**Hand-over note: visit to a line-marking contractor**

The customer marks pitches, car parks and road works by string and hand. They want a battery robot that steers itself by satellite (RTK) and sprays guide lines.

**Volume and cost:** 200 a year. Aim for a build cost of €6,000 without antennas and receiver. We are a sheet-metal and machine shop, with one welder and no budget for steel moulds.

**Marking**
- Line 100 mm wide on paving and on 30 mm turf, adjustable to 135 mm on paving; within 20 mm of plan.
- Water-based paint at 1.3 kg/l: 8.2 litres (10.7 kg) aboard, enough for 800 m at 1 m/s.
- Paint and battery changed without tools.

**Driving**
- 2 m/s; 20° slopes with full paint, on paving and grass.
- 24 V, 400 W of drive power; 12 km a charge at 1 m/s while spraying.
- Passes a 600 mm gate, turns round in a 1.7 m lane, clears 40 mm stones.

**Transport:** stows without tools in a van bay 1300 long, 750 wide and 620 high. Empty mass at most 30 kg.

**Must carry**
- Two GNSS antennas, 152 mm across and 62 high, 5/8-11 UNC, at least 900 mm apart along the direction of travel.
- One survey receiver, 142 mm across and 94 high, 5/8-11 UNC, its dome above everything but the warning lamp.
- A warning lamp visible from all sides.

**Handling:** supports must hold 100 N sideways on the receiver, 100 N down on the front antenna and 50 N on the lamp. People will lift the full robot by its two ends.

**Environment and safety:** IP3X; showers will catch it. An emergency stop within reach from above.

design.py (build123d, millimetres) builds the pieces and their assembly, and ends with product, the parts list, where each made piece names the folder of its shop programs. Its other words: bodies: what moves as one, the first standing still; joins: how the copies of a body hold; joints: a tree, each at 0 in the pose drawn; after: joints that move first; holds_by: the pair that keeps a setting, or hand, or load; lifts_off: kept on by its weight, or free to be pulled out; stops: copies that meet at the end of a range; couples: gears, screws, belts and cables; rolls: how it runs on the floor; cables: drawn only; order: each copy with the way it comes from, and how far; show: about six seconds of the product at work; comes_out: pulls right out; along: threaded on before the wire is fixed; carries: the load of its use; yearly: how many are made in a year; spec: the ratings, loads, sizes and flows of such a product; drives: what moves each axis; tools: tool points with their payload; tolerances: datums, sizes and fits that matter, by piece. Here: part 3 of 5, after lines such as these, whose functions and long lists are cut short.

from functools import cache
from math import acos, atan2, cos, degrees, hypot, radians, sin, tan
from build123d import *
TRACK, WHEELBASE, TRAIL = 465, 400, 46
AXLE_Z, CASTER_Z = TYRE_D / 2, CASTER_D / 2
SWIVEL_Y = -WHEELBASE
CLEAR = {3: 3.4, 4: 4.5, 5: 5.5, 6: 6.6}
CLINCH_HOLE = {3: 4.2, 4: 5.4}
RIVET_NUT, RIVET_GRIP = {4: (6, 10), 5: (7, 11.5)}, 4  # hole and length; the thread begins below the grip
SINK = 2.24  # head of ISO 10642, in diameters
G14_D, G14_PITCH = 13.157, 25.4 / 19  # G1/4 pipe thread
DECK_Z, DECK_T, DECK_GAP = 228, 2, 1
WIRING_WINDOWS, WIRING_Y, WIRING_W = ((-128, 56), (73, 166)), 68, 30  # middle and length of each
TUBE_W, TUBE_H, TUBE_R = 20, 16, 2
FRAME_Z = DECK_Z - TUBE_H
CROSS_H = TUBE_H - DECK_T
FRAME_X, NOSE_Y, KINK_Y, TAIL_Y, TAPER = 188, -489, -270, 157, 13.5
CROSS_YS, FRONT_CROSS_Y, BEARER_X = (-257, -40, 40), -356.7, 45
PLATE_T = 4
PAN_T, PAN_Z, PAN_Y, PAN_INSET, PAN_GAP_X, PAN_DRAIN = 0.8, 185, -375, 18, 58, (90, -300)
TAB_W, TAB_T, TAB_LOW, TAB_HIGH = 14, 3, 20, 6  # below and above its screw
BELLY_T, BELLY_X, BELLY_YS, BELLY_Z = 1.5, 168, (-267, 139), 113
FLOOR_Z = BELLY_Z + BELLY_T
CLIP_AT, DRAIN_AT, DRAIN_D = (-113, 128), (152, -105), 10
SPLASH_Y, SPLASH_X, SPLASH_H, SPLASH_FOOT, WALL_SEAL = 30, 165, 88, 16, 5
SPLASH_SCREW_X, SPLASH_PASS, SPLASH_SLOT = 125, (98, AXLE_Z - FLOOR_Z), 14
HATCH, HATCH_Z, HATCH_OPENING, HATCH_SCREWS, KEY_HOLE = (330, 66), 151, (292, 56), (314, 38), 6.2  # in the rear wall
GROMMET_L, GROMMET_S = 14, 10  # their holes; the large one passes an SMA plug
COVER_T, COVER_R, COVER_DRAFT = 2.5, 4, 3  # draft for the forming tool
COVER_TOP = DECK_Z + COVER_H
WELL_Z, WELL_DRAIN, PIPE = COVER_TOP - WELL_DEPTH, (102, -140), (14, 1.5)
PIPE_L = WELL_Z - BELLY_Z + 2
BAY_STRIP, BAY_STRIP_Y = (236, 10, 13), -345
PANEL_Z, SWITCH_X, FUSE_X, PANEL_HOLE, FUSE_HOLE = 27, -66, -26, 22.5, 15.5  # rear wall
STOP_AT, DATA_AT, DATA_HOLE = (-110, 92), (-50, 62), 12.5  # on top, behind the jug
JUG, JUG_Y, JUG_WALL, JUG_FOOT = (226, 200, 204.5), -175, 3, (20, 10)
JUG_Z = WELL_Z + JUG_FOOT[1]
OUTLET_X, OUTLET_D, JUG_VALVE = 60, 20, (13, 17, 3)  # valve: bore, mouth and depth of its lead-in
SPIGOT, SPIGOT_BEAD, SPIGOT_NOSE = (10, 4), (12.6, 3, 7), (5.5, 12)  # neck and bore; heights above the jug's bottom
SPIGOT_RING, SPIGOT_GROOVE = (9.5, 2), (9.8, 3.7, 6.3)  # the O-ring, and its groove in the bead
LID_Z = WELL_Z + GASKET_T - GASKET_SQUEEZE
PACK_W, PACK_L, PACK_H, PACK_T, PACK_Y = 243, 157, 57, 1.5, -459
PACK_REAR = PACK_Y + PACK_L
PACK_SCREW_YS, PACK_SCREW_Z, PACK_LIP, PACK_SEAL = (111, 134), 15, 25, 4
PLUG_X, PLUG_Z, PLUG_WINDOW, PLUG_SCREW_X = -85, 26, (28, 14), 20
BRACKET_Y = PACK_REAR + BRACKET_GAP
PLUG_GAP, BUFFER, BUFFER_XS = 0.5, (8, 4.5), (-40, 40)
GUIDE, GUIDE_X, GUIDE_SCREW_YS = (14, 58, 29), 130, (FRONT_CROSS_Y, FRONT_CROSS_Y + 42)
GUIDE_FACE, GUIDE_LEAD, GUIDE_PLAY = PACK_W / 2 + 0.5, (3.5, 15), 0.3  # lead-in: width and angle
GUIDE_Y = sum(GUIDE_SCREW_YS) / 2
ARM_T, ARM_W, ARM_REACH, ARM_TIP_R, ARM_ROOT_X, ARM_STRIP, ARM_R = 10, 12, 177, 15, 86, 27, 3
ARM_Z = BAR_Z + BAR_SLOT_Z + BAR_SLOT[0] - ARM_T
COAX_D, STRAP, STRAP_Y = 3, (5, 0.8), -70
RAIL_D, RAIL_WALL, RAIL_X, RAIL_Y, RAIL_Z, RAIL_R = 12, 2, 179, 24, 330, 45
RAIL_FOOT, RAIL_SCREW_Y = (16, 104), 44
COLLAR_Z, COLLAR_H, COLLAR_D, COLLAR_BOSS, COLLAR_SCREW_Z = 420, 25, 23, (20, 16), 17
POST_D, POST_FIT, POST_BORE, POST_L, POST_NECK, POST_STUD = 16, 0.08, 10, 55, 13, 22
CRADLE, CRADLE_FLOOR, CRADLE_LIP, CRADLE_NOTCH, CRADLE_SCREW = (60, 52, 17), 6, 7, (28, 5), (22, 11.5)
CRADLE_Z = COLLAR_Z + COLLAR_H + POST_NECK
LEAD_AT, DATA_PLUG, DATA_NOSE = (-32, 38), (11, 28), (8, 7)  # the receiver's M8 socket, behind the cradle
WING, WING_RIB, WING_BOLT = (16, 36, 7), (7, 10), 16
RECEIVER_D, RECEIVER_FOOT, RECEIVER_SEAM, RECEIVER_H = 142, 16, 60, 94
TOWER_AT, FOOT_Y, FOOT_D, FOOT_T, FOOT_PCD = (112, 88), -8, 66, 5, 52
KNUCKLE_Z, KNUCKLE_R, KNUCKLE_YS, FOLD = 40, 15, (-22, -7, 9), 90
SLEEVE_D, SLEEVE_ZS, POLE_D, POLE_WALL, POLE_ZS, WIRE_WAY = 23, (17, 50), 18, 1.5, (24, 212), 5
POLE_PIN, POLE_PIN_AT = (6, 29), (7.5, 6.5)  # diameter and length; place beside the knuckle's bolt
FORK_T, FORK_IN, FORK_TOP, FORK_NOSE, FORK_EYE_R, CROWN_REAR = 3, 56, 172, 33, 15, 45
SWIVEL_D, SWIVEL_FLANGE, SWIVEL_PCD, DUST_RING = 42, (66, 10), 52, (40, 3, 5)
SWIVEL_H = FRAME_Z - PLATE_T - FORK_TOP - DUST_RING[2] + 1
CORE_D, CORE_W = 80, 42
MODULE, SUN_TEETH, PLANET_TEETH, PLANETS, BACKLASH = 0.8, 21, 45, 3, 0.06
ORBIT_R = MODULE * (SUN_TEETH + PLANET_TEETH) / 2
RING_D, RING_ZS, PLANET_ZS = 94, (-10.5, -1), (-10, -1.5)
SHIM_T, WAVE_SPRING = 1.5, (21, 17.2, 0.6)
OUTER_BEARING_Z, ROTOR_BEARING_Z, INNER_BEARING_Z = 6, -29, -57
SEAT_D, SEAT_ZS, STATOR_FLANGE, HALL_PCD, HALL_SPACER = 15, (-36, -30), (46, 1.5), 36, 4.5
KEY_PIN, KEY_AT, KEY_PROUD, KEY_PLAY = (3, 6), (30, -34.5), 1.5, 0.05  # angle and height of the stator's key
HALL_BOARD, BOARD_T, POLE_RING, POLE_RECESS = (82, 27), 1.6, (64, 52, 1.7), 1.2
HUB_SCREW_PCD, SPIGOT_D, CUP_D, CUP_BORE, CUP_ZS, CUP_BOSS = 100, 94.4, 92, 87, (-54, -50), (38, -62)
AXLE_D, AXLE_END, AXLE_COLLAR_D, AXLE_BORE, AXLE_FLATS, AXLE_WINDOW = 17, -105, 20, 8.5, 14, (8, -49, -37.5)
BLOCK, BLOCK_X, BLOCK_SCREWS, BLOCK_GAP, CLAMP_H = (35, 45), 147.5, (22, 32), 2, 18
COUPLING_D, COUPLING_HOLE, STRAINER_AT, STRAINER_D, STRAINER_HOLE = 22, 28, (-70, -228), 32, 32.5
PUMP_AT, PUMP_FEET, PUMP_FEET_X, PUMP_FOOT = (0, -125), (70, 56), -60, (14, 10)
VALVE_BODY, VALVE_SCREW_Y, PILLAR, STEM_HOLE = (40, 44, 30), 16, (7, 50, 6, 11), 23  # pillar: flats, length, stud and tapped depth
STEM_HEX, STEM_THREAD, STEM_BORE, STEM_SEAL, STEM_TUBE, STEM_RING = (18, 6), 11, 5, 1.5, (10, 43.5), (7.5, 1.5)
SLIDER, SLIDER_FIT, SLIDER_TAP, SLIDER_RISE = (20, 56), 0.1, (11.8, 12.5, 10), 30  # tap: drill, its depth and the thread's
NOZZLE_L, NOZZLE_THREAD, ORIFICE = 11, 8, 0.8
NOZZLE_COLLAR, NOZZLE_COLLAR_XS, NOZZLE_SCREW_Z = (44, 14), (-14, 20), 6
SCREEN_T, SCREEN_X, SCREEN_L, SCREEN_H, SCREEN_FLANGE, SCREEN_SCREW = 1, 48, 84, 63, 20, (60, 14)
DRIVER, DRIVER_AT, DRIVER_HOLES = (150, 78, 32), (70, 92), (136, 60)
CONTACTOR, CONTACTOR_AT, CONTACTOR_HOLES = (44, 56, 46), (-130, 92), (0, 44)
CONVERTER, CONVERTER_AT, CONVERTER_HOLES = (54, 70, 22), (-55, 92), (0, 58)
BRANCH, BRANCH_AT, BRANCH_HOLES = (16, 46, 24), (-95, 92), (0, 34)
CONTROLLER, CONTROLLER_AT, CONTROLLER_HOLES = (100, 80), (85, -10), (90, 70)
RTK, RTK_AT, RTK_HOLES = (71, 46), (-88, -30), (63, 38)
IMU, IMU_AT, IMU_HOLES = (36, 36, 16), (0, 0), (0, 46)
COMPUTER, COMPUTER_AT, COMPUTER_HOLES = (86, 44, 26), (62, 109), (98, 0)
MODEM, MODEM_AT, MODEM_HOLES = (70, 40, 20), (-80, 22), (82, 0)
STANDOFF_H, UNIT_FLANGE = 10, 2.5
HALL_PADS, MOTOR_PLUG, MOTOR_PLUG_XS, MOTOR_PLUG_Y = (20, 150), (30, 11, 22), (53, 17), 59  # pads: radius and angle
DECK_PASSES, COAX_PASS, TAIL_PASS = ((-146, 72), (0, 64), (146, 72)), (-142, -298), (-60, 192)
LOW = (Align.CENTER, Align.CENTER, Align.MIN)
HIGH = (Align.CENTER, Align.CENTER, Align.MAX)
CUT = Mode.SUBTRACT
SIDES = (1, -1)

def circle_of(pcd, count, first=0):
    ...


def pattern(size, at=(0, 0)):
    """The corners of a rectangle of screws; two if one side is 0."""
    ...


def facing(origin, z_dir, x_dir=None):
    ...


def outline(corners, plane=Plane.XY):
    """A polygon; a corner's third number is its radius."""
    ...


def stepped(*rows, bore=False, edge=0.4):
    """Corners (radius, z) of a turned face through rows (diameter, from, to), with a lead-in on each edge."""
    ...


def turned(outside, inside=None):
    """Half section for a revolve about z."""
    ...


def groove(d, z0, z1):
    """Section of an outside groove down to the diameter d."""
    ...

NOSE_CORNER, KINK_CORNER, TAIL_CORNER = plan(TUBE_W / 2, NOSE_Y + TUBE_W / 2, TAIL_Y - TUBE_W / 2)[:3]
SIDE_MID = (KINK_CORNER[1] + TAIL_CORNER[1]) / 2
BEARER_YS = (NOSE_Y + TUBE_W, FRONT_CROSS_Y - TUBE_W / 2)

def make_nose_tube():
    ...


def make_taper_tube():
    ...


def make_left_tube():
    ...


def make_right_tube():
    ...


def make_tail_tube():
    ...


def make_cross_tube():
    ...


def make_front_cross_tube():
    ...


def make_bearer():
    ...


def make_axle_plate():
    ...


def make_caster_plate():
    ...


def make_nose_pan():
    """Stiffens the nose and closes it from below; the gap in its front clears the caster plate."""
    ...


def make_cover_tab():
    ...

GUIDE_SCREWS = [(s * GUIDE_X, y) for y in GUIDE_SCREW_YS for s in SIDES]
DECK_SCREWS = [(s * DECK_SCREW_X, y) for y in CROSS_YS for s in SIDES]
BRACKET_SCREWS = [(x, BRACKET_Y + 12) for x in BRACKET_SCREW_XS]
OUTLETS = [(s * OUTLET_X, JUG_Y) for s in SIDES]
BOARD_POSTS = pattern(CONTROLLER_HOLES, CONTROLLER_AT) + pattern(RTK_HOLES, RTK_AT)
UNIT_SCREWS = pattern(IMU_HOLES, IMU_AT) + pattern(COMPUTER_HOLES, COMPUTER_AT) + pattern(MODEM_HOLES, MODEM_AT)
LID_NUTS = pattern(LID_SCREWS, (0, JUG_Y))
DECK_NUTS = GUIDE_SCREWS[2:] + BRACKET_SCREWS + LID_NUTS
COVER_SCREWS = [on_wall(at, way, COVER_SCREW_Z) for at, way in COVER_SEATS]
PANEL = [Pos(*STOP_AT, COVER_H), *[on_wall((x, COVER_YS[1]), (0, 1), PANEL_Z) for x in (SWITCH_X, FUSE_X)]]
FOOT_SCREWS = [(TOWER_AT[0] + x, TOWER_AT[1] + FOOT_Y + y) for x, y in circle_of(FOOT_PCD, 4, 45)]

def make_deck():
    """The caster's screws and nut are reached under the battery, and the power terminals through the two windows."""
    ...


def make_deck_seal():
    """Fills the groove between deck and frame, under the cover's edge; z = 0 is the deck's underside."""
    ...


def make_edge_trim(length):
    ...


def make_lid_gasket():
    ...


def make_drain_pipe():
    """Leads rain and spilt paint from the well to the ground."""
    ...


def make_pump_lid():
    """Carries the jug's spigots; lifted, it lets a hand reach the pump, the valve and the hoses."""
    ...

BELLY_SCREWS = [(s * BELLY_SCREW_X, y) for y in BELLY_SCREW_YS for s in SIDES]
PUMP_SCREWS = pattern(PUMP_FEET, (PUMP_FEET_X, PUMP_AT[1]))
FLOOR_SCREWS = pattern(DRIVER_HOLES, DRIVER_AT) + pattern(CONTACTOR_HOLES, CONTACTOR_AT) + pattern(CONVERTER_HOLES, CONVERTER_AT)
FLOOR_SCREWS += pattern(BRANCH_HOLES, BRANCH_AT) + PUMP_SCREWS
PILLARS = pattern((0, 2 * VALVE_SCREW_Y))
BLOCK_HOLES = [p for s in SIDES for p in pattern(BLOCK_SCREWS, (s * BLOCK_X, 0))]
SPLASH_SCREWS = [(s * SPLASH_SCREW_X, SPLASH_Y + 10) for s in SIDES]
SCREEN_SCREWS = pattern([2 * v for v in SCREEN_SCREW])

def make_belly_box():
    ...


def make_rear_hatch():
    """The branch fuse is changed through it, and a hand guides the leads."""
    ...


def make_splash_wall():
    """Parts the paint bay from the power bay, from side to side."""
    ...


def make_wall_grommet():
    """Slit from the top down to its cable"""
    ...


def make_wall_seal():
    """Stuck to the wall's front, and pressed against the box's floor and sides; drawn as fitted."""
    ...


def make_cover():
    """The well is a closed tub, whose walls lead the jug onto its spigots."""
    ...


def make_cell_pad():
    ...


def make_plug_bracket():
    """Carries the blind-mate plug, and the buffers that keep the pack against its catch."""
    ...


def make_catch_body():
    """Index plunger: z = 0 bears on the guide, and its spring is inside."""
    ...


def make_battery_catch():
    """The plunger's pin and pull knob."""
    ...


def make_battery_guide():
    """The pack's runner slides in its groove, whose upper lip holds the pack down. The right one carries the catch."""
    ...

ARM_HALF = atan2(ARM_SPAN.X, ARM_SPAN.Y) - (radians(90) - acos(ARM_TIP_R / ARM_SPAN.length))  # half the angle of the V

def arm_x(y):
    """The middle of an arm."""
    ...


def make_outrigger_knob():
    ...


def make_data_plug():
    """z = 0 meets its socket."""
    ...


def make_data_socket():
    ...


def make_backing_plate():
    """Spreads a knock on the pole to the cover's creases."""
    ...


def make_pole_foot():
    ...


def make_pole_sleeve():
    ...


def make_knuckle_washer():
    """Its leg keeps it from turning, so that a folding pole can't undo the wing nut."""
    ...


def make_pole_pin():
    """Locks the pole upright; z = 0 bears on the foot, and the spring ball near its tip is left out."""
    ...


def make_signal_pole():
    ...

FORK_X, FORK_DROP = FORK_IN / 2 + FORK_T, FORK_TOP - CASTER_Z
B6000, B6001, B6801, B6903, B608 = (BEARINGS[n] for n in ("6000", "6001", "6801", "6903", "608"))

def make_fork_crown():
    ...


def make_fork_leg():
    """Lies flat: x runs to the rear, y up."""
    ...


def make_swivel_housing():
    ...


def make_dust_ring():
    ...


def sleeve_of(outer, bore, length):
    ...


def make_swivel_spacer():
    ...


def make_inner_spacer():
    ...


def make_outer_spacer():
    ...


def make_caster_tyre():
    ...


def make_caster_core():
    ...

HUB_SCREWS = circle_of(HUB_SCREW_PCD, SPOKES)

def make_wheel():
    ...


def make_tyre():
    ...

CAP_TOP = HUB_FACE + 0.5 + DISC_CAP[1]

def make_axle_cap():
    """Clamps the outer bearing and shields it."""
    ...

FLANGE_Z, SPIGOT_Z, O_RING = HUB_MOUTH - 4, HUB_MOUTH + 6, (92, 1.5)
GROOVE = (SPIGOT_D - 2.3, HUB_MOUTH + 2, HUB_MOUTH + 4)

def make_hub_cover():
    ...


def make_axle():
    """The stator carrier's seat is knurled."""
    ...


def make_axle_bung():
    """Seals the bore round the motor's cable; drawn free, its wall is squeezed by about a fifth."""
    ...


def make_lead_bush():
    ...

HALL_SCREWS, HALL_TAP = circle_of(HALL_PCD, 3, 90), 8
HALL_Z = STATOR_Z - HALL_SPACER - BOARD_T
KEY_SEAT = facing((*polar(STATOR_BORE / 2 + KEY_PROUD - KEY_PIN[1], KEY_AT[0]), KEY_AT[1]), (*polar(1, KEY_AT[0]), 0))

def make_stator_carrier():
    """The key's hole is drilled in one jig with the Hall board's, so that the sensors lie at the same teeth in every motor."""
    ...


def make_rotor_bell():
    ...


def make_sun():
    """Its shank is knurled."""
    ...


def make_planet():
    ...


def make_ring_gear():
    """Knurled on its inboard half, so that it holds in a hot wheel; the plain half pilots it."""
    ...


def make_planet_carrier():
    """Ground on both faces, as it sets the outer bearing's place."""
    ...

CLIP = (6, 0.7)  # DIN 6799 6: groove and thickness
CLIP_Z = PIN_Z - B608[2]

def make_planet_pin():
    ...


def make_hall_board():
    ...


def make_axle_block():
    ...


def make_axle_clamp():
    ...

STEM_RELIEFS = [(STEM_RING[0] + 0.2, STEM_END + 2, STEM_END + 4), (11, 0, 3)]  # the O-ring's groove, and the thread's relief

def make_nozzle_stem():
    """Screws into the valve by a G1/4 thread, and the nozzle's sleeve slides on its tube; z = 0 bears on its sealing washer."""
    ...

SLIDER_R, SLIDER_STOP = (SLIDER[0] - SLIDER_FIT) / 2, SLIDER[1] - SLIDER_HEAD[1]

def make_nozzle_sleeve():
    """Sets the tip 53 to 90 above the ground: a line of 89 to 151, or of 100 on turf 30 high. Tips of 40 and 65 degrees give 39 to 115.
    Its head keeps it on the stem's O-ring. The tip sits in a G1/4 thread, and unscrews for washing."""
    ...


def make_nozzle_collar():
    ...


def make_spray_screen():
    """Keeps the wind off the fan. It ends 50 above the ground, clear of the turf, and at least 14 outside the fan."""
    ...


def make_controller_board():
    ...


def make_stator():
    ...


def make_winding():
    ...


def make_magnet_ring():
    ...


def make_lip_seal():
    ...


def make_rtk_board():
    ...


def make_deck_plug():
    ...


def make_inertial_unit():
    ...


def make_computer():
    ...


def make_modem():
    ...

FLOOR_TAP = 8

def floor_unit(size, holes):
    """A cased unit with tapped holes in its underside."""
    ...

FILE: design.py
def make_servo_driver():
    with BuildPart() as driver:
        add(floor_unit(DRIVER, DRIVER_HOLES))
        with Locations((0, -20, DRIVER[2])):  # terminals
            Box(DRIVER[0] - 10, 14, 18, align=LOW)
        with Locations(*[(x - DRIVER_AT[0], MOTOR_PLUG_Y - DRIVER_AT[1], DRIVER[2]) for x in MOTOR_PLUG_XS]):  # sockets
            Box(MOTOR_PLUG[0] - 9.9, MOTOR_PLUG[1] - 3.9, 8.5, align=HIGH, mode=CUT)
        with Locations(*[(0, y, DRIVER[2]) for y in range(8, 38, 7)]):  # fins
            Box(DRIVER[0] - 6, 2, 7, align=LOW)
    return driver.part


def make_motor_plug():
    """Three phases and eight sensor cores in one keyed, latching shell; it is pushed down onto the driver."""
    with BuildPart() as plug:
        Box(*MOTOR_PLUG, align=LOW)
        chamfer(plug.edges().filter_by(Axis.Z).group_by(Axis.Y)[0], 3)
        Box(MOTOR_PLUG[0] - 10, MOTOR_PLUG[1] - 4, 8, align=HIGH)
    return plug.part


def make_contactor():
    with BuildPart() as contactor:
        add(floor_unit(CONTACTOR, CONTACTOR_HOLES))
        with Locations(*[(s * 12, -18, CONTACTOR[2]) for s in SIDES]):
            Cylinder(5, 8, align=LOW)
        with Locations((0, 14, CONTACTOR[2])):
            Box(18, 6, 8, align=LOW)
    return contactor.part


def make_converter():
    with BuildPart() as converter:
        add(floor_unit(CONVERTER, CONVERTER_HOLES))
        with Locations(*[(0, s * 20, CONVERTER[2]) for s in SIDES]):
            Box(30, 8, 8, align=LOW)
    return converter.part


def make_branch_fuse():
    with BuildPart() as holder:
        add(floor_unit(BRANCH, BRANCH_HOLES))
        with Locations((0, 0, BRANCH[2])):
            Box(5, 19, 7, align=LOW)
    return holder.part


PANEL_NUT, PANEL_HEAD = 5, 6


def panel_body(hole, flange, length):
    """Goes through the cover's wall from outside, z = 0; its nut holds it."""
    with BuildPart() as body:
        revolve(turned(stepped((hole - 2.5, -length, -COVER_T - PANEL_NUT - 3), (hole - 0.5, -COVER_T - PANEL_NUT - 3, 0), (flange, 0, PANEL_HEAD))), Axis.Z)
    return body.part


def make_stop_switch():
    return panel_body(PANEL_HOLE, 30, 44)


def make_stop_button():
    with BuildPart() as button:
        revolve(outline([(0, 0), (8, 0), (8, 8), (18, 10), (18, 18, 5), (0, 20)], Plane.XZ), Axis.Z)
    return button.part


def make_main_switch():
    with BuildPart() as switch:
        add(panel_body(PANEL_HOLE, 30, 38))
        Box(6, 26, 18, align=LOW)
    return switch.part


def make_fuse_holder():
    with BuildPart() as holder:
        add(panel_body(FUSE_HOLE, 20, 38))
        Cylinder(7, 14, align=LOW)
    return holder.part


def make_panel_nut(d):
    return hexagon_nut(d, d + 5, PANEL_NUT)


def make_grommet(hole, sheet):
    """Closes round an antenna's lead once its plug is through the hole; its slit is left out"""
    r, bore = hole / 2, COAX_D / 2 + 0.25
    with BuildPart() as grommet:
        revolve(outline([(bore, -1.5), (r + 2, -1.5), (r + 2, 0), (r, 0), (r, sheet), (r + 2, sheet), (r + 2, sheet + 1.5), (bore, sheet + 1.5)], Plane.XZ), Axis.Z)
    return grommet.part


def make_spigot_grommet():
    """Seals the lid, and lets the spigot shift and tilt to meet its valve."""
    r, bore = COUPLING_HOLE / 2, COUPLING_D / 2
    with BuildPart() as grommet:
        revolve(outline([(bore, -1.5), (r + 2, -1.5), (r + 2, 0), (r, 0), (r, DECK_T), (r + 2, DECK_T), (r + 2, DECK_T + 1.5), (bore, DECK_T + 1.5)], Plane.XZ), Axis.Z)
    return grommet.part


def make_pole_bush():
    """Grips the lamp's lead, and seals the holes in foot, cover and backing plate; drawn free, its wall is squeezed by a seventh."""
    return sleeve_of(GROMMET_S + 1.2, 3, FOOT_T + COVER_T + DECK_T + 1)


def make_drain_plug():
    with BuildPart() as plug:
        revolve(turned(stepped((13, -11, 0), (DRAIN_D, 0, BELLY_T), (DRAIN_D + 1.5, BELLY_T, BELLY_T + 2), edge=0.5)), Axis.Z)
    return plug.part


def make_blanking_plug():
    """Shuts a key hole under an axle clamp"""
    with BuildPart() as plug:
        revolve(turned(stepped((KEY_HOLE + 3, -1.5, 0), (KEY_HOLE, 0, BELLY_T), (KEY_HOLE + 0.8, BELLY_T, BELLY_T + 2), edge=0.3)), Axis.Z)
    return plug.part


def make_bay_strip():
    """Keeps rain off the plug, and gives when the pack is tilted."""
    with BuildPart() as strip:
        Box(*BAY_STRIP, align=HIGH)
    return strip.part


def make_rubber_foot(d, high):
    with BuildPart() as foot:
        Cone(0.42 * d, d / 2, high, align=HIGH)
    return foot.part

def make_jug_valve():
    """Only its flange is outside, so that the jug can be set on the ground; a spigot opens it."""
    with BuildPart() as valve:
        bore, mouth, lead_in = JUG_VALVE
        revolve(turned(stepped((26, -1.5, 0), (OUTLET_D, 0, 9), edge=0.7), [(mouth / 2, -1.5), (bore / 2, lead_in - 1.5), (bore / 2, 9)]), Axis.Z)
    return valve.part


COUPLING_ZS, COUPLING_Z = (-38, -24, 1.5), LID_Z + DECK_T + 1.5  # tail, body and flange; the top of its grommet


def make_jug_spigot():
    """Its cone finds the valve from 5.7 aside. Only the narrow bead with its O-ring enters the bore, so a tilted jug can't wedge."""
    (tail, body, flange), (neck, bore), (bead, low, high), (tip, top), rise = COUPLING_ZS, SPIGOT, SPIGOT_BEAD, SPIGOT_NOSE, JUG_Z - COUPLING_Z
    nose = [(neck / 2, flange), (neck / 2, rise), (bead / 2, rise + low), (bead / 2, rise + high), (tip / 2, rise + top)]
    with BuildPart() as spigot:
        revolve(turned(stepped((6.5, tail, body), (COUPLING_D, body, 0), (30, 0, flange), edge=0.7) + nose, [(bore / 2, tail), (bore / 2, rise + top)]), Axis.Z)
        revolve(groove(SPIGOT_GROOVE[0], *(rise + z for z in SPIGOT_GROOVE[1:])), Axis.Z, mode=CUT)
    return spigot.part


BARB, HOSE_D, HOSE_R, PUSH_ON = (6.5, 4.5), 8, 25, 10


def barbs(reach, ways, z):
    """Hose tails for 8 x 6 hose, on the middle of a unit."""
    with BuildPart() as tails:
        with Locations(*[facing((0, 0, z), way) for way in ways]):
            Cylinder(BARB[0] / 2, reach, align=LOW)
    return tails.part


STRAINER_Z, STRAINER_REACH, STRAINER_NECK, BOWL, BOWL_DROP = 24, 34, 17, (40, 25), PANEL_NUT + 0.5


MESH, STRAINER_ROOF = (16, 15), 16


def make_strainer_body():
    """Paint comes down inside the mesh, whose ends seal on roof and bowl, and leaves from the ring outside it."""
    with BuildPart() as body:
        revolve(turned(stepped((STRAINER_D, -STRAINER_NECK, 0), (40, 0, 32), edge=1), [(12, -STRAINER_NECK), (12, STRAINER_ROOF), (0, STRAINER_ROOF), (0, 32)]), Axis.Z)
        add(barbs(STRAINER_REACH, ((1, 0, 0), (-1, 0, 0)), STRAINER_Z))
        for x, way, d in ((0, -1, 8), (10.2, 1, 3.6)):  # inlet and outlet
            with Locations((x, 0, STRAINER_ROOF)):
                Cylinder(d / 2, STRAINER_Z - STRAINER_ROOF + 3, align=LOW, mode=CUT)
            with Locations(facing((x, 0, STRAINER_Z), (way, 0, 0))):
                Cylinder(BARB[1] / 2, STRAINER_REACH, align=LOW, mode=CUT)
    return body.part


def make_strainer_bowl():
    """Seals on the body's end; it comes off from below, once the jug is out."""
    floor, seat = 3 - BOWL[1], BELLY_T + BOWL_DROP - STRAINER_NECK
    with BuildPart() as bowl:
        inside = [(0, -BOWL[1]), (0, floor), (12, floor), (12, seat), (STRAINER_D / 2, seat), (STRAINER_D / 2, 0)]
        revolve(turned(stepped((BOWL[0], -BOWL[1], 0), edge=1.5), inside), Axis.Z)
        with PolarLocations(BOWL[0] / 2 + 1.5, 12):
            Cylinder(2.5, BOWL[1], align=HIGH, mode=CUT)
    return bowl.part


def make_strainer_mesh():
    # The cage, without the gauze that covers its windows
    length = BOWL[1] - 3 + BOWL_DROP + BELLY_T + STRAINER_ROOF
    with BuildPart() as cage:
        add(sleeve_of(*MESH, length))
        with Locations((0, 0, length / 2)):
            with PolarLocations(MESH[0] / 2, 6):
                Box(4, 4, length - 12, mode=CUT)
    return cage.part


PUMP_Z, PUMP_HEAD, PUMP_MOTOR, PUMP_REACH = 42, (44, 60, 56), (44, 92), 44


def make_pump_head():
    with BuildPart() as head:
        with BuildSketch(Plane.YZ):
            with Locations((0, PUMP_Z)):
                RectangleRounded(*PUMP_HEAD[1:], 14)
        extrude(amount=PUMP_HEAD[0] / 2, both=True)
        add(barbs(PUMP_REACH, ((0, 1, 0), (0, -1, 0)), PUMP_Z))
        with Locations(facing((0, 0, PUMP_Z), (0, 1, 0))):
            Hole(BARB[1] / 2)
    return head.part


def make_pump_motor():
    with BuildPart() as motor:
        with Locations(facing((-PUMP_HEAD[0] / 2, 0, PUMP_Z), (-1, 0, 0))):
            Cylinder(PUMP_MOTOR[0] / 2, PUMP_MOTOR[1], align=LOW)
        with Locations((PUMP_FEET_X, 0, PUMP_FOOT[1])):
            Box(PUMP_FEET[0] + 14, PUMP_FEET[1] + 14, 3, align=LOW)
            Box(50, 20, PUMP_Z - PUMP_FOOT[1], align=LOW)
        with Locations(*pattern(PUMP_FEET, (PUMP_FEET_X, 0))):
            Cylinder(8 / 2, PUMP_FOOT[1] + 3, align=LOW, mode=CUT)
    return motor.part


def make_pump_foot():
    with BuildPart() as foot:
        d, high = PUMP_FOOT
        revolve(turned(stepped((d, 0, high), (8, high, high + 3), (10, high + 3, high + 5), edge=0.5)), Axis.Z)
        Hole(4 / 2, FLOOR_TAP)
    return foot.part


VALVE_Z, VALVE_REACH, VALVE_COIL, VALVE_SEAT = 16, 35, (30, 42), FLOOR_Z + PILLAR[1]


def make_valve_body():
    with BuildPart() as valve:
        add(floor_unit(VALVE_BODY, (0, 2 * VALVE_SCREW_Y)))
        add(barbs(VALVE_REACH, ((0, -1, 0), (1, 0, 0)), VALVE_Z))
        Hole(G14_D / 2, STEM_THREAD + 2)
        Hole(STEM_BORE / 2, VALVE_Z + 3)
        with Locations(facing((0, 0, VALVE_Z), (0, -1, 0)), facing((0, 0, VALVE_Z), (1, 0, 0))):
            Cylinder(BARB[1] / 2, VALVE_REACH, align=LOW, mode=CUT)
    return valve.part


def make_valve_coil():
    with BuildPart() as coil:
        with Locations(facing((-VALVE_BODY[0] / 2, 0, VALVE_BODY[2] / 2), (-1, 0, 0))):
            Cylinder(VALVE_COIL[0] / 2, VALVE_COIL[1], align=LOW)
        with Locations((-VALVE_BODY[0] / 2 - 30, 0, VALVE_BODY[2] - 4)):
            Box(16, 16, 16, align=LOW)
    return coil.part


def make_valve_pillar():
    flats, length, stud, depth = PILLAR
    with BuildPart() as pillar:
        with BuildSketch():
            RegularPolygon(flats / 2, 6, major_radius=False)
        extrude(amount=length)
        Cylinder(4 / 2, length + stud, align=LOW)
        Hole(4 / 2, depth)
    return pillar.part


def make_nozzle():
    """Passes 0.52 l/min of paint at 3 bar: a jug lasts 16 minutes, or 950 m at 1 m/s."""
    with BuildPart() as nozzle:
        with BuildSketch():
            RegularPolygon(16 / 2, 6, major_radius=False)
        extrude(amount=-6)
        Cylinder(5, NOZZLE_L, align=HIGH)
        Cylinder(G14_D / 2, NOZZLE_THREAD, align=LOW)
        Hole(STEM_BORE / 2, NOZZLE_THREAD)
        Hole(ORIFICE / 2)
        with Locations((0, 0, -NOZZLE_L)):
            Box(10, 1.5, 4, mode=CUT)
    return nozzle.part


CLIP_RING = (6, 13)  # the hose's middle, from the wall and above the screw


def hose(*corners):
    """8 x 6 hose, laid where it lies in the robot."""
    with BuildPart() as tube:
        with BuildLine() as path:
            FilletPolyline(*corners, radius=HOSE_R)
        with BuildSketch(Plane(origin=corners[0], z_dir=path.line % 0)):
            Circle(HOSE_D / 2)
            Circle(HOSE_D / 2 - 1, mode=CUT)
        sweep(path=path.line)
    return tube.part


STRAINER_LEVEL, PUMP_LEVEL, VALVE_LEVEL, TAIL_Z = FLOOR_Z + STRAINER_Z, FLOOR_Z + PUMP_Z, VALVE_SEAT + VALVE_Z, COUPLING_Z + COUPLING_ZS[0] + PUSH_ON


def make_suction_hose():
    (x, y), turn = STRAINER_AT, STRAINER_AT[0] - 65
    return hose((-OUTLET_X, JUG_Y, TAIL_Z), (-OUTLET_X, JUG_Y, 162), (turn, JUG_Y, 150), (turn, y, STRAINER_LEVEL), (x - STRAINER_REACH + PUSH_ON, y, STRAINER_LEVEL))


def make_feed_hose():
    (x, y), tip = STRAINER_AT, PUMP_AT[1] - PUMP_REACH
    return hose((x + STRAINER_REACH - PUSH_ON, y, STRAINER_LEVEL), (0, y, STRAINER_LEVEL), (0, tip - 10, PUMP_LEVEL), (0, tip + PUSH_ON, PUMP_LEVEL))


def make_pressure_hose():
    tip = PUMP_AT[1] + PUMP_REACH
    return hose((0, tip - PUSH_ON, PUMP_LEVEL), (0, tip + 14, PUMP_LEVEL), (0, -VALVE_REACH - 14, VALVE_LEVEL), (0, PUSH_ON - VALVE_REACH, VALVE_LEVEL))


def make_return_hose():
    x, z = BELLY_X - BELLY_T - CLIP_RING[0], CLIP_AT[1] + CLIP_RING[1]
    return hose((VALVE_REACH - PUSH_ON, 0, VALVE_LEVEL), (65, 0, VALVE_LEVEL), (x, -80, z), (x, JUG_Y, z), (OUTLET_X, JUG_Y, z), (OUTLET_X, JUG_Y, TAIL_Z))


def make_ear_clamp():
    """Squeezes the hose's wall by a quarter."""
    with BuildPart() as clamp:
        with BuildSketch():
            Circle(HOSE_D / 2 + 0.5)
            Rectangle(HOSE_D / 2 + 3, 3, align=(Align.MIN, Align.CENTER))
            Circle(HOSE_D / 2, mode=CUT)
        extrude(amount=2.5, both=True)
    return clamp.part


def make_hose_clip():
    with BuildPart() as clip:
        with BuildSketch(Plane.XZ):
            Polygon((0, -5), (0, CLIP_RING[1]), (-1.5, CLIP_RING[1]), (-1.5, -5))
            with Locations((-CLIP_RING[0], CLIP_RING[1])):
                Circle(5.5)
                Circle(4, mode=CUT)
        extrude(amount=5, both=True)
        with Locations(facing((0, 0, 0), (1, 0, 0))):
            Hole(CLEAR[4] / 2, 2)
    return clip.part


# ================================================================ standard parts
KEY = {3: 2.5, 4: 3, 5: 4, 6: 5}


def screw_of(head, d, length, key, deep):
    """A screw from the corners of its head's half section, from the shank outward and up."""
    top = head[-1][1]
    with BuildPart() as screw:
        revolve(outline([(0, -length), (0.38 * d, -length), (d / 2, 0.12 * d - length), *head, (0, top)], Plane.XZ), Axis.Z)
        with BuildSketch(Plane.XY.offset(top)):
            RegularPolygon(key / 2, 6, major_radius=False)
        extrude(amount=-deep, mode=CUT)
    return screw.part


@cache
def make_cap_screw(d, length):
    """ISO 4762"""
    r = {3: 5.5, 4: 7, 6: 10}[d] / 2
    return screw_of([(d / 2, 0), (r, 0), (r, 0.9 * d), (0.9 * r, d)], d, length, KEY[d], 0.55 * d)


@cache
def make_button_screw(d, length):
    """ISO 7380"""
    r, high = 0.95 * d, 0.55 * d
    return screw_of([(d / 2, 0), (r, 0), (r, 0.15 * high), (0.9 * r, 0.4 * high), (0.7 * r, 0.75 * high), (0.45 * r, high)], d, length, {3: 2, 4: 2.5, 5: 3}[d],
                    0.6 * high)


def make_sunk_screw(d, length):
    """ISO 10642"""
    return screw_of([(d / 2, -(SINK - 1) * d / 2), (SINK * d / 2, 0)], d, length, {3: 2, 5: 3}[d], 0.4 * d)


HEXAGON = {4: (7, 2.8), 5: (8, 3.5), 6: (10, 4), 10: (16, 6.4), 12: (18, 7.5)}  # across flats, height of a bolt's head


def make_hexagon_bolt(d, length):
    """ISO 4014, ISO 4017"""
    with BuildPart() as bolt:
        with BuildSketch():
            RegularPolygon(HEXAGON[d][0] / 2, 6, major_radius=False)
        extrude(amount=HEXAGON[d][1])
        revolve(turned([(d / 2 - 0.6, -length), (d / 2, 0.6 - length), (d / 2, 0)]), Axis.Z)
    return bolt.part


def hexagon_nut(d, flats, high, total=0):
    with BuildPart() as nut:
        with BuildSketch():
            RegularPolygon(flats / 2, 6, major_radius=False)
        extrude(amount=high)
        if total:
            with Locations((0, 0, high)):
                Cone(0.47 * flats, 0.4 * flats, total - high, align=LOW)
        Hole(d / 2)
    return nut.part


def make_lock_nut(d):
    """ISO 10511"""
    return hexagon_nut(d, HEXAGON[d][0], *{4: (3.2, 5), 10: (8.4, 11.4), 12: (10.8, 14.4)}[d])


def make_wing_nut():
    """DIN 315 M5"""
    with BuildPart() as nut:
        Cone(5, 4, 6.5, align=LOW)
        wing = [(4, 2.3), (9.5, 6), (12.5, 11.5), (8.5, 13), (3.5, 6.5)]
        extrude(outline(wing + [(-x, z) for x, z in wing[::-1]], Plane.XZ), 1, both=True)
        Hole(5 / 2)
    return nut.part


@cache
def make_clinch_nut(d):
    with BuildPart() as nut:
        Cylinder({3: 6.3, 4: 7.9}[d] / 2, d / 2, align=LOW)
        Cylinder(CLINCH_HOLE[d] / 2, 0.9, align=HIGH)
        Hole(d / 2)
    return nut.part


def make_rivet_nut(d):
    # Flush-headed, with z = 0 on the tube's face; drawn without the bulge that it sets behind the wall
    hole, length = RIVET_NUT[d]
    with BuildPart() as nut:
        revolve(turned([(hole / 2, -length), (hole / 2, 0)], [(d / 2, -length), (d / 2, -RIVET_GRIP), (hole / 2 - 0.6, -RIVET_GRIP), (hole / 2 - 0.6, 0)]), Axis.Z)
    return nut.part


def make_standoff(high=STANDOFF_H):
    return sleeve_of(CLINCH_HOLE[3], 3, high)


def make_dowel(d, length):
    with BuildPart() as dowel:
        revolve(turned(stepped((d, 0, length), edge=0.3)), Axis.Z)
    return dowel.part


@cache
def make_inner_ring(bearing):
    bore, _, width, race = bearing
    with BuildPart() as ring:
        revolve(turned([(race / 2, 0), (race / 2, width)], stepped((bore, 0, width), bore=True, edge=0.3)), Axis.Z)
    return ring.part


@cache
def make_outer_ring(bearing):
    _, outer, width, race = bearing
    with BuildPart() as ring:
        revolve(turned(stepped((outer, 0, width), edge=0.3), [(race / 2 + 0.2, 0), (race / 2 + 0.2, width)]), Axis.Z)
    return ring.part


def make_e_clip():
    with BuildPart() as clip:
        with BuildSketch():
            Circle(6)
            Circle(CLIP[0] / 2, mode=CUT)
            Polygon((0, -2.6), (7, -2.6), (7, 2.6), (0, 2.6), mode=CUT)
        extrude(amount=CLIP[1])
    return clip.part


def make_o_ring(size):
    with BuildPart() as ring:
        Torus(sum(size) / 2, size[1] / 2)
    return ring.part


# ================================================================ where the pieces sit
UP, DOWN, LEFT, RIGHT, FRONT, REAR = (0, 0, 1), (0, 0, -1), (1, 0, 0), (-1, 0, 0), (0, -1, 0), (0, 1, 0)
FLIP = Rot(180, 0, 0)
HUBS = [Rot(0, 0, a) * facing((TRACK / 2, 0, AXLE_Z), LEFT, REAR) for a in (0, 180)]
PLANET_SEATS = [hub * Rot(0, 0, 360 * k / PLANETS) * Pos(ORBIT_R, 0) for hub in HUBS for k in range(PLANETS)]
ENDS = [Pos(0, NOSE_Y), Pos(0, TAIL_Y) * Rot(0, 0, 180)]
ANTENNA_YS = (NOSE_Y - ARM_REACH, TAIL_Y + ARM_REACH)
ON_DECK, PACK = Pos(0, 0, DECK_Z), Pos(0, PACK_Y, DECK_Z)
UNDER_DECK, BOARD_Z = DECK_Z - DECK_T, DECK_Z - DECK_T + STANDOFF_H
CASTER = facing((0, SWIVEL_Y + TRAIL, CASTER_Z), LEFT, REAR)
SWIVEL_Z = FRAME_Z - PLATE_T - SWIVEL_H
SWIVEL_BEARINGS = [Pos(0, SWIVEL_Y, SWIVEL_Z + z) for z in (1, SWIVEL_H - 1 - B6001[2])]
CASTER_BEARINGS = [CASTER * Pos(0, 0, z) for z in (CORE_W / 2 - B6000[2], -CORE_W / 2)]
ROTOR_BEARINGS = [hub * Pos(0, 0, ROTOR_BEARING_Z + k * B6801[2]) for hub in HUBS for k in (1, 0)]
POST_Z, RECEIVER_Z = COLLAR_Z + COLLAR_H, CRADLE_Z + CRADLE_FLOOR
MAST_BOLT = facing(((POST_D - POST_FIT) / 2 + WING_BOLT, 0, COLLAR_Z + COLLAR_SCREW_Z), LEFT, REAR)
PIVOT_Z = COVER_TOP + KNUCKLE_Z
PIVOT = Pos(*TOWER_AT, PIVOT_Z)
SOCKET_SEAT = facing((PLUG_X, PACK_REAR - PACK_T, DECK_Z + PLUG_Z), REAR, LEFT)
PLUG_SEAT = facing((PLUG_X, BRACKET_Y + DECK_T, DECK_Z + PLUG_Z), FRONT, LEFT)
CATCH_SEAT = facing((-GUIDE_FACE - GUIDE[0], GUIDE_Y, DECK_Z + PACK_SCREW_Z), RIGHT, REAR)
PACK_CORNERS = [PACK * Pos(x, y, PACK_H) * Rot(0, 0, 90 * k) for k, (x, y) in enumerate(((-PACK_W / 2, 0), (PACK_W / 2, 0), (PACK_W / 2, PACK_L), (-PACK_W / 2, PACK_L)))]
JUG_FEET = pattern((JUG[0] - 56, JUG[1] - 56), (0, JUG_Y))
TUBE_Z, CROSS_Z = FRAME_Z + TUBE_H / 2, FRAME_Z + CROSS_H / 2
STEM_Z = VALVE_SEAT - STEM_SEAL
NOZZLE_Z, CLAMP_Z = STEM_Z - STEM_HEX[1] - SLIDER_RISE - SLIDER[1], BELLY_Z - NOZZLE_COLLAR[1]
SLIDER_DROP = NOZZLE_Z + SLIDER_STOP - BELLY_Z
NOZZLE_KNOB = facing(((SLIDER[0] - SLIDER_FIT) / 2 + 14, 0, CLAMP_Z + NOZZLE_SCREW_Z), LEFT, REAR)
DATA_PLUGS = [Pos(*DATA_AT, COVER_TOP + PANEL_HEAD), Pos(*LEAD_AT, RECEIVER_Z + RECEIVER_FOOT) * FLIP]
BOWL_Z, BACKING_Z = BELLY_Z - BOWL_DROP, COVER_TOP - COVER_T - DECK_T
HATCH_SEAT = facing((0, BELLY_YS[1], HATCH_Z), REAR, LEFT)
STRAPS = [end * Pos(-s * arm_x(STRAP_Y), STRAP_Y, ARM_Z) * Rot(0, 0, s * degrees(ARM_HALF)) for end, s in zip(ENDS, SIDES)]
# The middle of each tail's grip, in the order of the hoses.
GRIP = PUSH_ON / 2
TAILS = [facing(at, way) for at, way in (
    ((-OUTLET_X, JUG_Y, TAIL_Z - GRIP), UP), ((STRAINER_AT[0] - STRAINER_REACH + GRIP, STRAINER_AT[1], STRAINER_LEVEL), LEFT),
    ((STRAINER_AT[0] + STRAINER_REACH - GRIP, STRAINER_AT[1], STRAINER_LEVEL), LEFT), ((0, PUMP_AT[1] - PUMP_REACH + GRIP, PUMP_LEVEL), REAR),
    ((0, PUMP_AT[1] + PUMP_REACH - GRIP, PUMP_LEVEL), REAR), ((0, GRIP - VALVE_REACH, VALVE_LEVEL), REAR),
    ((VALVE_REACH - GRIP, 0, VALVE_LEVEL), LEFT), ((OUTLET_X, JUG_Y, TAIL_Z - GRIP), UP))]
RAIL_SCREWS = pattern((2 * RAIL_X, 2 * RAIL_SCREW_Y))
TAPER_AT = (Vector(NOSE_CORNER) + Vector(KINK_CORNER)) / 2


def on(places, z):
    """Upright at height z over each place."""
    return [Pos(x, y, z) for x, y in places]


def under(places, z):
    """Upside down at height z."""
    return [at * FLIP for at in on(places, z)]


def along(places, z):
    """Moved along their own axes."""
    return [at * Pos(0, 0, z) for at in places]


def each(places, piece):
    return [at * piece for at in places]


if __name__ == "__main__":
    taper_tube, cross_tube, cell_pad, thumb_screw = make_taper_tube(), make_cross_tube(), make_cell_pad(), make_outrigger_knob()
    m3x6, m4x6, m4x8, m4x12, m4x16 = make_button_screw(3, 6), *(make_button_screw(4, length) for length in (6, 8, 12, 16))
    assembly = Compound(children=[
        Pos(0, NOSE_CORNER[1], TUBE_Z) * make_nose_tube(),  # Nose tube-1
        Pos(TAPER_AT.X, TAPER_AT.Y, TUBE_Z) * Rot(0, 0, 90 - TAPER) * taper_tube,  # Taper tube-1
        Pos(-TAPER_AT.X, TAPER_AT.Y, TUBE_Z) * Rot(0, 0, 90 + TAPER) * FLIP * taper_tube,  # Taper tube-2
        Pos(TAIL_CORNER[0], SIDE_MID, TUBE_Z) * Rot(0, 0, 90) * make_left_tube(),  # Left tube-1
        Pos(-TAIL_CORNER[0], SIDE_MID, TUBE_Z) * Rot(0, 0, 90) * make_right_tube(),  # Right tube-1
        Pos(0, TAIL_CORNER[1], TUBE_Z) * Rot(0, 0, 180) * make_tail_tube(),  # Tail tube-1
        *each(on([(0, y) for y in CROSS_YS], CROSS_Z), cross_tube),  # Cross tube
        Pos(0, FRONT_CROSS_Y, CROSS_Z) * make_front_cross_tube(),  # Front cross tube-1
        *each([Pos(s * BEARER_X, sum(BEARER_YS) / 2, CROSS_Z) * Rot(0, 0, 90) for s in SIDES], make_bearer()),  # Bearer
        *each(on(pattern((2 * BLOCK_X, 0)), FRAME_Z - PLATE_T), make_axle_plate()),  # Axle plate
        Pos(0, SWIVEL_Y, FRAME_Z - PLATE_T) * make_caster_plate(),  # Caster plate-1
        Pos(0, 0, PAN_Z) * make_nose_pan(),  # Nose pan-1
        *each(along([ON_DECK * at for at in COVER_SCREWS], -COVER_T - TAB_T), make_cover_tab()),  # Cover tab
        *each(on(DECK_SCREWS + GUIDE_SCREWS[:2], UNDER_DECK) + under(BELLY_SCREWS, FRAME_Z), make_rivet_nut(4)),  # Frame nut
        *each(on(RAIL_SCREWS, DECK_Z), make_rivet_nut(5)),  # Rail nut

        *each(on(pattern((2 * BLOCK_X, 0)), AXLE_Z + BLOCK_GAP / 2), make_axle_block()),  # Axle block
        *each(on(BLOCK_HOLES, FRAME_Z), make_cap_screw(6, 16)),  # Block screw
        *each(on(pattern((2 * BLOCK_X, 0)), AXLE_Z - BLOCK_GAP / 2), make_axle_clamp()),  # Axle clamp
        *each(under(BLOCK_HOLES, AXLE_Z - BLOCK_GAP / 2 - CLAMP_H), make_cap_screw(6, 30)),  # Clamp screw
        *each(HUBS, make_axle()),  # Axle
        *each(HUBS, make_lead_bush()),  # Lead bush
        *each(along(HUBS, AXLE_END), make_axle_bung()),  # Axle bung
        *each(HUBS, make_stator_carrier()),  # Stator carrier
        *each(HUBS, make_stator()),  # Stator
        *each([hub * KEY_SEAT for hub in HUBS], make_dowel(*KEY_PIN)),  # Stator key
        *each(HUBS, make_winding()),  # Winding
        *each([hub * at for hub in HUBS for at in on(HALL_SCREWS, HALL_Z + BOARD_T)], sleeve_of(6, 3.2, HALL_SPACER)),  # Board spacer
        *each(along(HUBS, HALL_Z), make_hall_board()),  # Hall board
        *each([hub * at for hub in HUBS for at in under(HALL_SCREWS, HALL_Z)], make_button_screw(3, 12)),  # Hall board screw
        *each(HUBS, make_rotor_bell()),  # Rotor bell
        *each(HUBS, make_magnet_ring()),  # Magnet ring
        *each(HUBS, make_sun()),  # Sun
        *each(ROTOR_BEARINGS, make_inner_ring(B6801)),  # Rotor bearing inner
        *each(ROTOR_BEARINGS, make_outer_ring(B6801)),  # Rotor bearing outer
        *each(along(HUBS, RING_ZS[1]), make_planet_carrier()),  # Planet carrier
        *each(PLANET_SEATS, make_planet_pin()),  # Planet pin
        *each(PLANET_SEATS, make_planet()),  # Planet
        *each(along(PLANET_SEATS, CLIP_Z), make_inner_ring(B608)),  # Planet bearing inner
        *each(along(PLANET_SEATS, CLIP_Z), make_outer_ring(B608)),  # Planet bearing outer
        *each(along(PLANET_SEATS, CLIP_Z - CLIP[1]), make_e_clip()),  # Planet clip
        *each(along(HUBS, OUTER_BEARING_Z - SHIM_T), sleeve_of(14, 10.1, SHIM_T)),  # Carrier shim
        *each(along(HUBS, CUP_ZS[1]), sleeve_of(*WAVE_SPRING)),  # Bearing spring
        *each(HUBS, make_wheel()),  # Wheel
        *each(HUBS, make_tyre()),  # Tyre
        *each(HUBS, make_ring_gear()),  # Ring gear
        *each(along(HUBS, OUTER_BEARING_Z), make_inner_ring(B6000)),  # Wheel bearing inner
        *each(along(HUBS, OUTER_BEARING_Z), make_outer_ring(B6000)),  # Wheel bearing outer
        *each(HUBS, make_hub_cover()),  # Hub cover
        *each(along(HUBS, INNER_BEARING_Z), make_inner_ring(B6903)),  # Cover bearing inner
        *each(along(HUBS, INNER_BEARING_Z), make_outer_ring(B6903)),  # Cover bearing outer
        *each(along(HUBS, CUP_BOSS[1]), make_lip_seal()),  # Lip seal
        *each(along(HUBS, sum(GROOVE[1:]) / 2), make_o_ring(O_RING)),  # Hub O-ring
        *each(along(HUBS, CUP_ZS[1]), sleeve_of(*POLE_RING)),  # Encoder ring
        *each([hub * at for hub in HUBS for at in under(HUB_SCREWS, FLANGE_Z)], make_cap_screw(3, 10)),  # Hub screw
        *each(HUBS, make_axle_cap()),  # Axle cap
        *each(along(HUBS, CAP_TOP), make_sunk_screw(5, 12)),  # Axle screw

        Pos(0, SWIVEL_Y, SWIVEL_Z) * make_swivel_housing(),  # Swivel housing-1
        *each([Pos(0, SWIVEL_Y) * at for at in on(circle_of(SWIVEL_PCD, 4, 45), FRAME_Z)], make_cap_screw(6, 12)),  # Swivel screw
        *each(SWIVEL_BEARINGS, make_inner_ring(B6001)),  # Swivel bearing inner
        *each(SWIVEL_BEARINGS, make_outer_ring(B6001)),  # Swivel bearing outer
        SWIVEL_BEARINGS[0] * Pos(0, 0, B6001[2]) * make_swivel_spacer(),  # Swivel spacer-1
        Pos(0, SWIVEL_Y, FORK_TOP) * make_dust_ring(),  # Dust ring-1
        Pos(0, SWIVEL_Y, FORK_TOP) * make_fork_crown(),  # Fork crown-1
        *each([facing((x, SWIVEL_Y, FORK_TOP), LEFT, REAR) for x in (FORK_IN / 2, -FORK_X)], make_fork_leg()),  # Fork leg
        Pos(0, SWIVEL_Y, FORK_TOP - PLATE_T) * FLIP * make_hexagon_bolt(12, 55),  # Kingpin-1
        SWIVEL_BEARINGS[1] * Pos(0, 0, B6001[2]) * sleeve_of(17, 12.1, 1),  # Kingpin shim-1
        SWIVEL_BEARINGS[1] * Pos(0, 0, B6001[2] + 1) * make_lock_nut(12),  # Kingpin nut-1
        CASTER * make_caster_core(),  # Caster core-1
        CASTER * make_caster_tyre(),  # Caster tyre-1
        *each(CASTER_BEARINGS, make_inner_ring(B6000)),  # Caster bearing inner
        *each(CASTER_BEARINGS, make_outer_ring(B6000)),  # Caster bearing outer
        CASTER * Pos(0, 0, B6000[2] - CORE_W / 2) * make_inner_spacer(),  # Inner spacer-1
        *each([CASTER * Pos(0, 0, z) for z in (CORE_W / 2, -FORK_IN / 2)], make_outer_spacer()),  # Outer spacer
        CASTER * Pos(0, 0, -FORK_X) * FLIP * make_hexagon_bolt(10, 80),  # Caster bolt-1
        CASTER * Pos(0, 0, FORK_X) * make_lock_nut(10),  # Caster nut-1

        Pos(0, 0, UNDER_DECK) * make_deck(),  # Deck-1
        *each(on(DECK_SCREWS, DECK_Z), m4x12),  # Deck screw
        *each(under(DECK_NUTS, UNDER_DECK), make_clinch_nut(4)),  # Deck nut
        *each(under(UNIT_SCREWS, UNDER_DECK), make_clinch_nut(3)),  # Unit nut
        *each(on(BOARD_POSTS, UNDER_DECK), make_standoff()),  # Board standoff
        Pos(0, 0, UNDER_DECK) * make_deck_seal(),  # Deck seal-1
        Pos(WIRING_WINDOWS[0][0], WIRING_Y, UNDER_DECK) * make_edge_trim(WIRING_WINDOWS[0][1]),  # Contactor trim-1
        Pos(WIRING_WINDOWS[1][0], WIRING_Y, UNDER_DECK) * make_edge_trim(WIRING_WINDOWS[1][1]),  # Driver trim-1
        Pos(*COAX_PASS, UNDER_DECK) * make_grommet(GROMMET_L, DECK_T),  # Nose grommet-1

        Pos(*CONTROLLER_AT, BOARD_Z) * make_controller_board(),  # Controller board-1
        Pos(*RTK_AT, BOARD_Z) * make_rtk_board(),  # RTK board-1
        *each(on(BOARD_POSTS, BOARD_Z + BOARD_T), m3x6),  # Board screw
        Pos(*IMU_AT, DECK_Z) * make_inertial_unit(),  # Inertial unit-1
        Pos(*COMPUTER_AT, DECK_Z) * make_computer(),  # Computer-1
        Pos(*MODEM_AT, DECK_Z) * make_modem(),  # Modem-1
        *each(on(UNIT_SCREWS, DECK_Z + UNIT_FLANGE), m3x6),  # Unit screw
        Pos(0, JUG_Y, WELL_Z) * make_lid_gasket(),  # Lid gasket-1
        Pos(0, JUG_Y, LID_Z) * make_pump_lid(),  # Pump lid-1
        *each(on(LID_NUTS, LID_Z + DECK_T), m4x12),  # Lid screw
        *each(on(OUTLETS, LID_Z), make_spigot_grommet()),  # Spigot grommet
        *each(on(OUTLETS, COUPLING_Z), make_jug_spigot()),  # Jug spigot
        *each(on(OUTLETS, JUG_Z + sum(SPIGOT_GROOVE[1:]) / 2), make_o_ring(SPIGOT_RING)),  # Spigot O-ring
        *each(under(OUTLETS, LID_Z - 1.5), make_panel_nut(COUPLING_D)),  # Spigot nut
        *each(under(JUG_FEET, WELL_Z), make_rubber_foot(*JUG_FOOT)),  # Jug foot
        Pos(0, BRACKET_Y, DECK_Z) * make_plug_bracket(),  # Plug bracket-1
        *each(on(BRACKET_SCREWS, DECK_Z + DECK_T), m4x6),  # Bracket screw
        PLUG_SEAT * make_deck_plug(),  # Deck plug-1
        *each([PLUG_SEAT * Pos(s * PLUG_SCREW_X, 0, DECK_T) for s in SIDES], m3x6),  # Plug screw
        *each([facing((x, BRACKET_Y, DECK_Z + PLUG_Z), REAR) for x in BUFFER_XS], make_rubber_foot(*BUFFER)),  # Pack buffer
        CATCH_SEAT * make_catch_body(),  # Catch body-1
        CATCH_SEAT * make_battery_catch(),  # Battery catch-1
        *each([Pos(s * GUIDE_X, GUIDE_Y, DECK_Z) * Rot(0, 0, 90 - s * 90) for s in SIDES], make_battery_guide()),  # Battery guide
        *each(on(GUIDE_SCREWS[:2], DECK_Z + GUIDE[2]), make_cap_screw(4, 40)),  # Guide screw
        *each(on(GUIDE_SCREWS[2:], DECK_Z + GUIDE[2]), make_cap_screw(4, 35)),  # Rear guide screw

        Pos(0, 0, BELLY_Z) * make_belly_box(),  # Belly box-1
        *each(under(BELLY_SCREWS, FRAME_Z - BELLY_T), m4x12),  # Belly screw
        HATCH_SEAT * make_rear_hatch(),  # Rear hatch-1
        *each([HATCH_SEAT * at for at in under(pattern(HATCH_SCREWS), -BELLY_T)], make_clinch_nut(4)),  # Hatch nut
        *each([HATCH_SEAT * at for at in on(pattern(HATCH_SCREWS), BELLY_T)], m4x6),  # Hatch screw
        Pos(0, SPLASH_Y, FLOOR_Z) * make_splash_wall(),  # Splash wall-1
        *each(on(SPLASH_SCREWS, FLOOR_Z + BELLY_T), make_clinch_nut(4)),  # Splash wall nut
        *each(under(SPLASH_SCREWS, BELLY_Z), m4x6),  # Splash wall screw
        *each([Pos(s * SPLASH_PASS[0], SPLASH_Y, AXLE_Z) for s in SIDES], make_wall_grommet()),  # Wall grommet
        Pos(0, SPLASH_Y, FLOOR_Z) * make_wall_seal(),  # Wall seal-1
        facing((TAIL_PASS[0], BELLY_YS[1], TAIL_PASS[1]), FRONT) * make_grommet(GROMMET_L, BELLY_T),  # Tail grommet-1
        Pos(*DRAIN_AT, BELLY_Z) * make_drain_plug(),  # Drain plug-1
        *each(on(BLOCK_HOLES, BELLY_Z), make_blanking_plug()),  # Blanking plug
        Pos(*DRIVER_AT, FLOOR_Z) * make_servo_driver(),  # Servo driver-1
        *each(on([(x, MOTOR_PLUG_Y) for x in MOTOR_PLUG_XS], FLOOR_Z + DRIVER[2]), make_motor_plug()),  # Motor plug
        Pos(*CONTACTOR_AT, FLOOR_Z) * make_contactor(),  # Contactor-1
        Pos(*CONVERTER_AT, FLOOR_Z) * make_converter(),  # Converter-1
        Pos(*BRANCH_AT, FLOOR_Z) * make_branch_fuse(),  # Branch fuse-1
        *each(on(PILLARS, FLOOR_Z), make_valve_pillar()),  # Valve pillar
        Pos(0, 0, VALVE_SEAT) * make_valve_body(),  # Valve body-1
        Pos(0, 0, VALVE_SEAT) * make_valve_coil(),  # Valve coil-1
        *each(on(PUMP_SCREWS, FLOOR_Z), make_pump_foot()),  # Pump foot
        Pos(*PUMP_AT, FLOOR_Z) * make_pump_motor(),  # Pump motor-1
        Pos(*PUMP_AT, FLOOR_Z) * make_pump_head(),  # Pump head-1
        *each(under(FLOOR_SCREWS, BELLY_Z), m4x8),  # Floor screw
        Pos(*STRAINER_AT, FLOOR_Z) * make_strainer_body(),  # Strainer body-1
        Pos(*STRAINER_AT, BELLY_Z) * FLIP * make_panel_nut(STRAINER_D),  # Strainer nut-1
        Pos(*STRAINER_AT, BOWL_Z + 3 - BOWL[1]) * make_strainer_mesh(),  # Strainer mesh-1
        Pos(*STRAINER_AT, BOWL_Z) * make_strainer_bowl(),  # Strainer bowl-1
        Pos(0, 0, STEM_Z) * sleeve_of(STEM_HEX[0], 13.3, STEM_SEAL),  # Stem seal-1
        Pos(0, 0, STEM_Z) * make_nozzle_stem(),  # Nozzle stem-1
        Pos(0, 0, STEM_Z + sum(STEM_RELIEFS[0][1:]) / 2) * make_o_ring(STEM_RING),  # Stem O-ring-1
        Pos(0, 0, CLAMP_Z) * make_nozzle_collar(),  # Nozzle collar-1
        *each(under(PILLARS, CLAMP_Z), make_button_screw(4, 25)),  # Collar screw
        NOZZLE_KNOB * thumb_screw,  # Nozzle knob-1
        Pos(0, 0, NOZZLE_Z) * make_nozzle_sleeve(),  # Nozzle sleeve-1
        Pos(0, 0, NOZZLE_Z) * make_nozzle(),  # Nozzle-1
        *each([Rot(0, 0, a) * Pos(SCREEN_X, 0, BELLY_Z) for a in (0, 180)], make_spray_screen()),  # Spray screen
        *each(on(SCREEN_SCREWS, FLOOR_Z), make_clinch_nut(4)),  # Screen nut
        *each(under(SCREEN_SCREWS, BELLY_Z - SCREEN_T), m4x6),  # Screen screw
        make_suction_hose(),  # Suction hose-1
        make_feed_hose(),  # Feed hose-1
        make_pressure_hose(),  # Pressure hose-1
        make_return_hose(),  # Return hose-1
        *each(TAILS, make_ear_clamp()),  # Ear clamp
        Pos(BELLY_X - BELLY_T, *CLIP_AT) * make_hose_clip(),  # Hose clip-1
        facing((BELLY_X, *CLIP_AT), LEFT) * make_button_screw(4, 10),  # Clip screw-1
        facing((BELLY_X - 2 * BELLY_T, *CLIP_AT), RIGHT, REAR) * make_lock_nut(4),  # Clip nut-1

        ON_DECK * make_cover(),  # Cover-1
        *each([ON_DECK * at for at in COVER_SCREWS], m3x6),  # Cover screw
        Pos(*WELL_DRAIN, WELL_Z - PIPE_L) * make_drain_pipe(),  # Drain pipe-1
        Pos(*DATA_AT, COVER_TOP) * make_data_socket(),  # Data socket-1
        Pos(*DATA_AT, COVER_TOP - COVER_T) * FLIP * make_panel_nut(DATA_HOLE - 0.5),  # Data nut-1
        *each(DATA_PLUGS, make_data_plug()),  # Data plug
        Pos(0, BAY_STRIP_Y, COVER_TOP - COVER_T) * make_bay_strip(),  # Bay strip-1
        ON_DECK * PANEL[0] * make_stop_switch(),  # Stop switch-1
        ON_DECK * PANEL[0] * Pos(0, 0, 6) * make_stop_button(),  # Stop button-1
        ON_DECK * PANEL[1] * make_main_switch(),  # Main switch-1
        ON_DECK * PANEL[2] * make_fuse_holder(),  # Fuse holder-1
        *each([ON_DECK * at * Pos(0, 0, -COVER_T) * FLIP for at in PANEL[:2]], make_panel_nut(PANEL_HOLE - 0.5)),  # Switch nut
        ON_DECK * PANEL[2] * Pos(0, 0, -COVER_T) * FLIP * make_panel_nut(FUSE_HOLE - 0.5),  # Fuse nut-1

        Pos(*TOWER_AT, COVER_TOP) * make_pole_foot(),  # Pole foot-1
        *each(on(FOOT_SCREWS, COVER_TOP + FOOT_T), m4x12),  # Foot screw
        Pos(*TOWER_AT, BACKING_Z) * make_backing_plate(),  # Backing plate-1
        Pos(*TOWER_AT, COVER_TOP - COVER_T - DECK_T - 1) * make_pole_bush(),  # Pole bush-1
        *each(under(FOOT_SCREWS, BACKING_Z), make_clinch_nut(4)),  # Foot nut
        PIVOT * make_pole_sleeve(),  # Pole sleeve-1
        PIVOT * facing((0, KNUCKLE_YS[0] + HEXAGON[5][1], 0), FRONT, LEFT) * make_hexagon_bolt(5, 35),  # Knuckle bolt-1
        PIVOT * facing((0, KNUCKLE_YS[2], 0), REAR, RIGHT) * make_knuckle_washer(),  # Knuckle washer-1
        PIVOT * facing((0, KNUCKLE_YS[2] + 1, 0), REAR, LEFT) * make_wing_nut(),  # Wing nut-1
        PIVOT * facing((POLE_PIN_AT[0], KNUCKLE_YS[0], POLE_PIN_AT[1]), FRONT, LEFT) * make_pole_pin(),  # Pole pin-1
        PIVOT * Pos(0, 0, POLE_ZS[0]) * make_signal_pole(),  # Signal pole-1
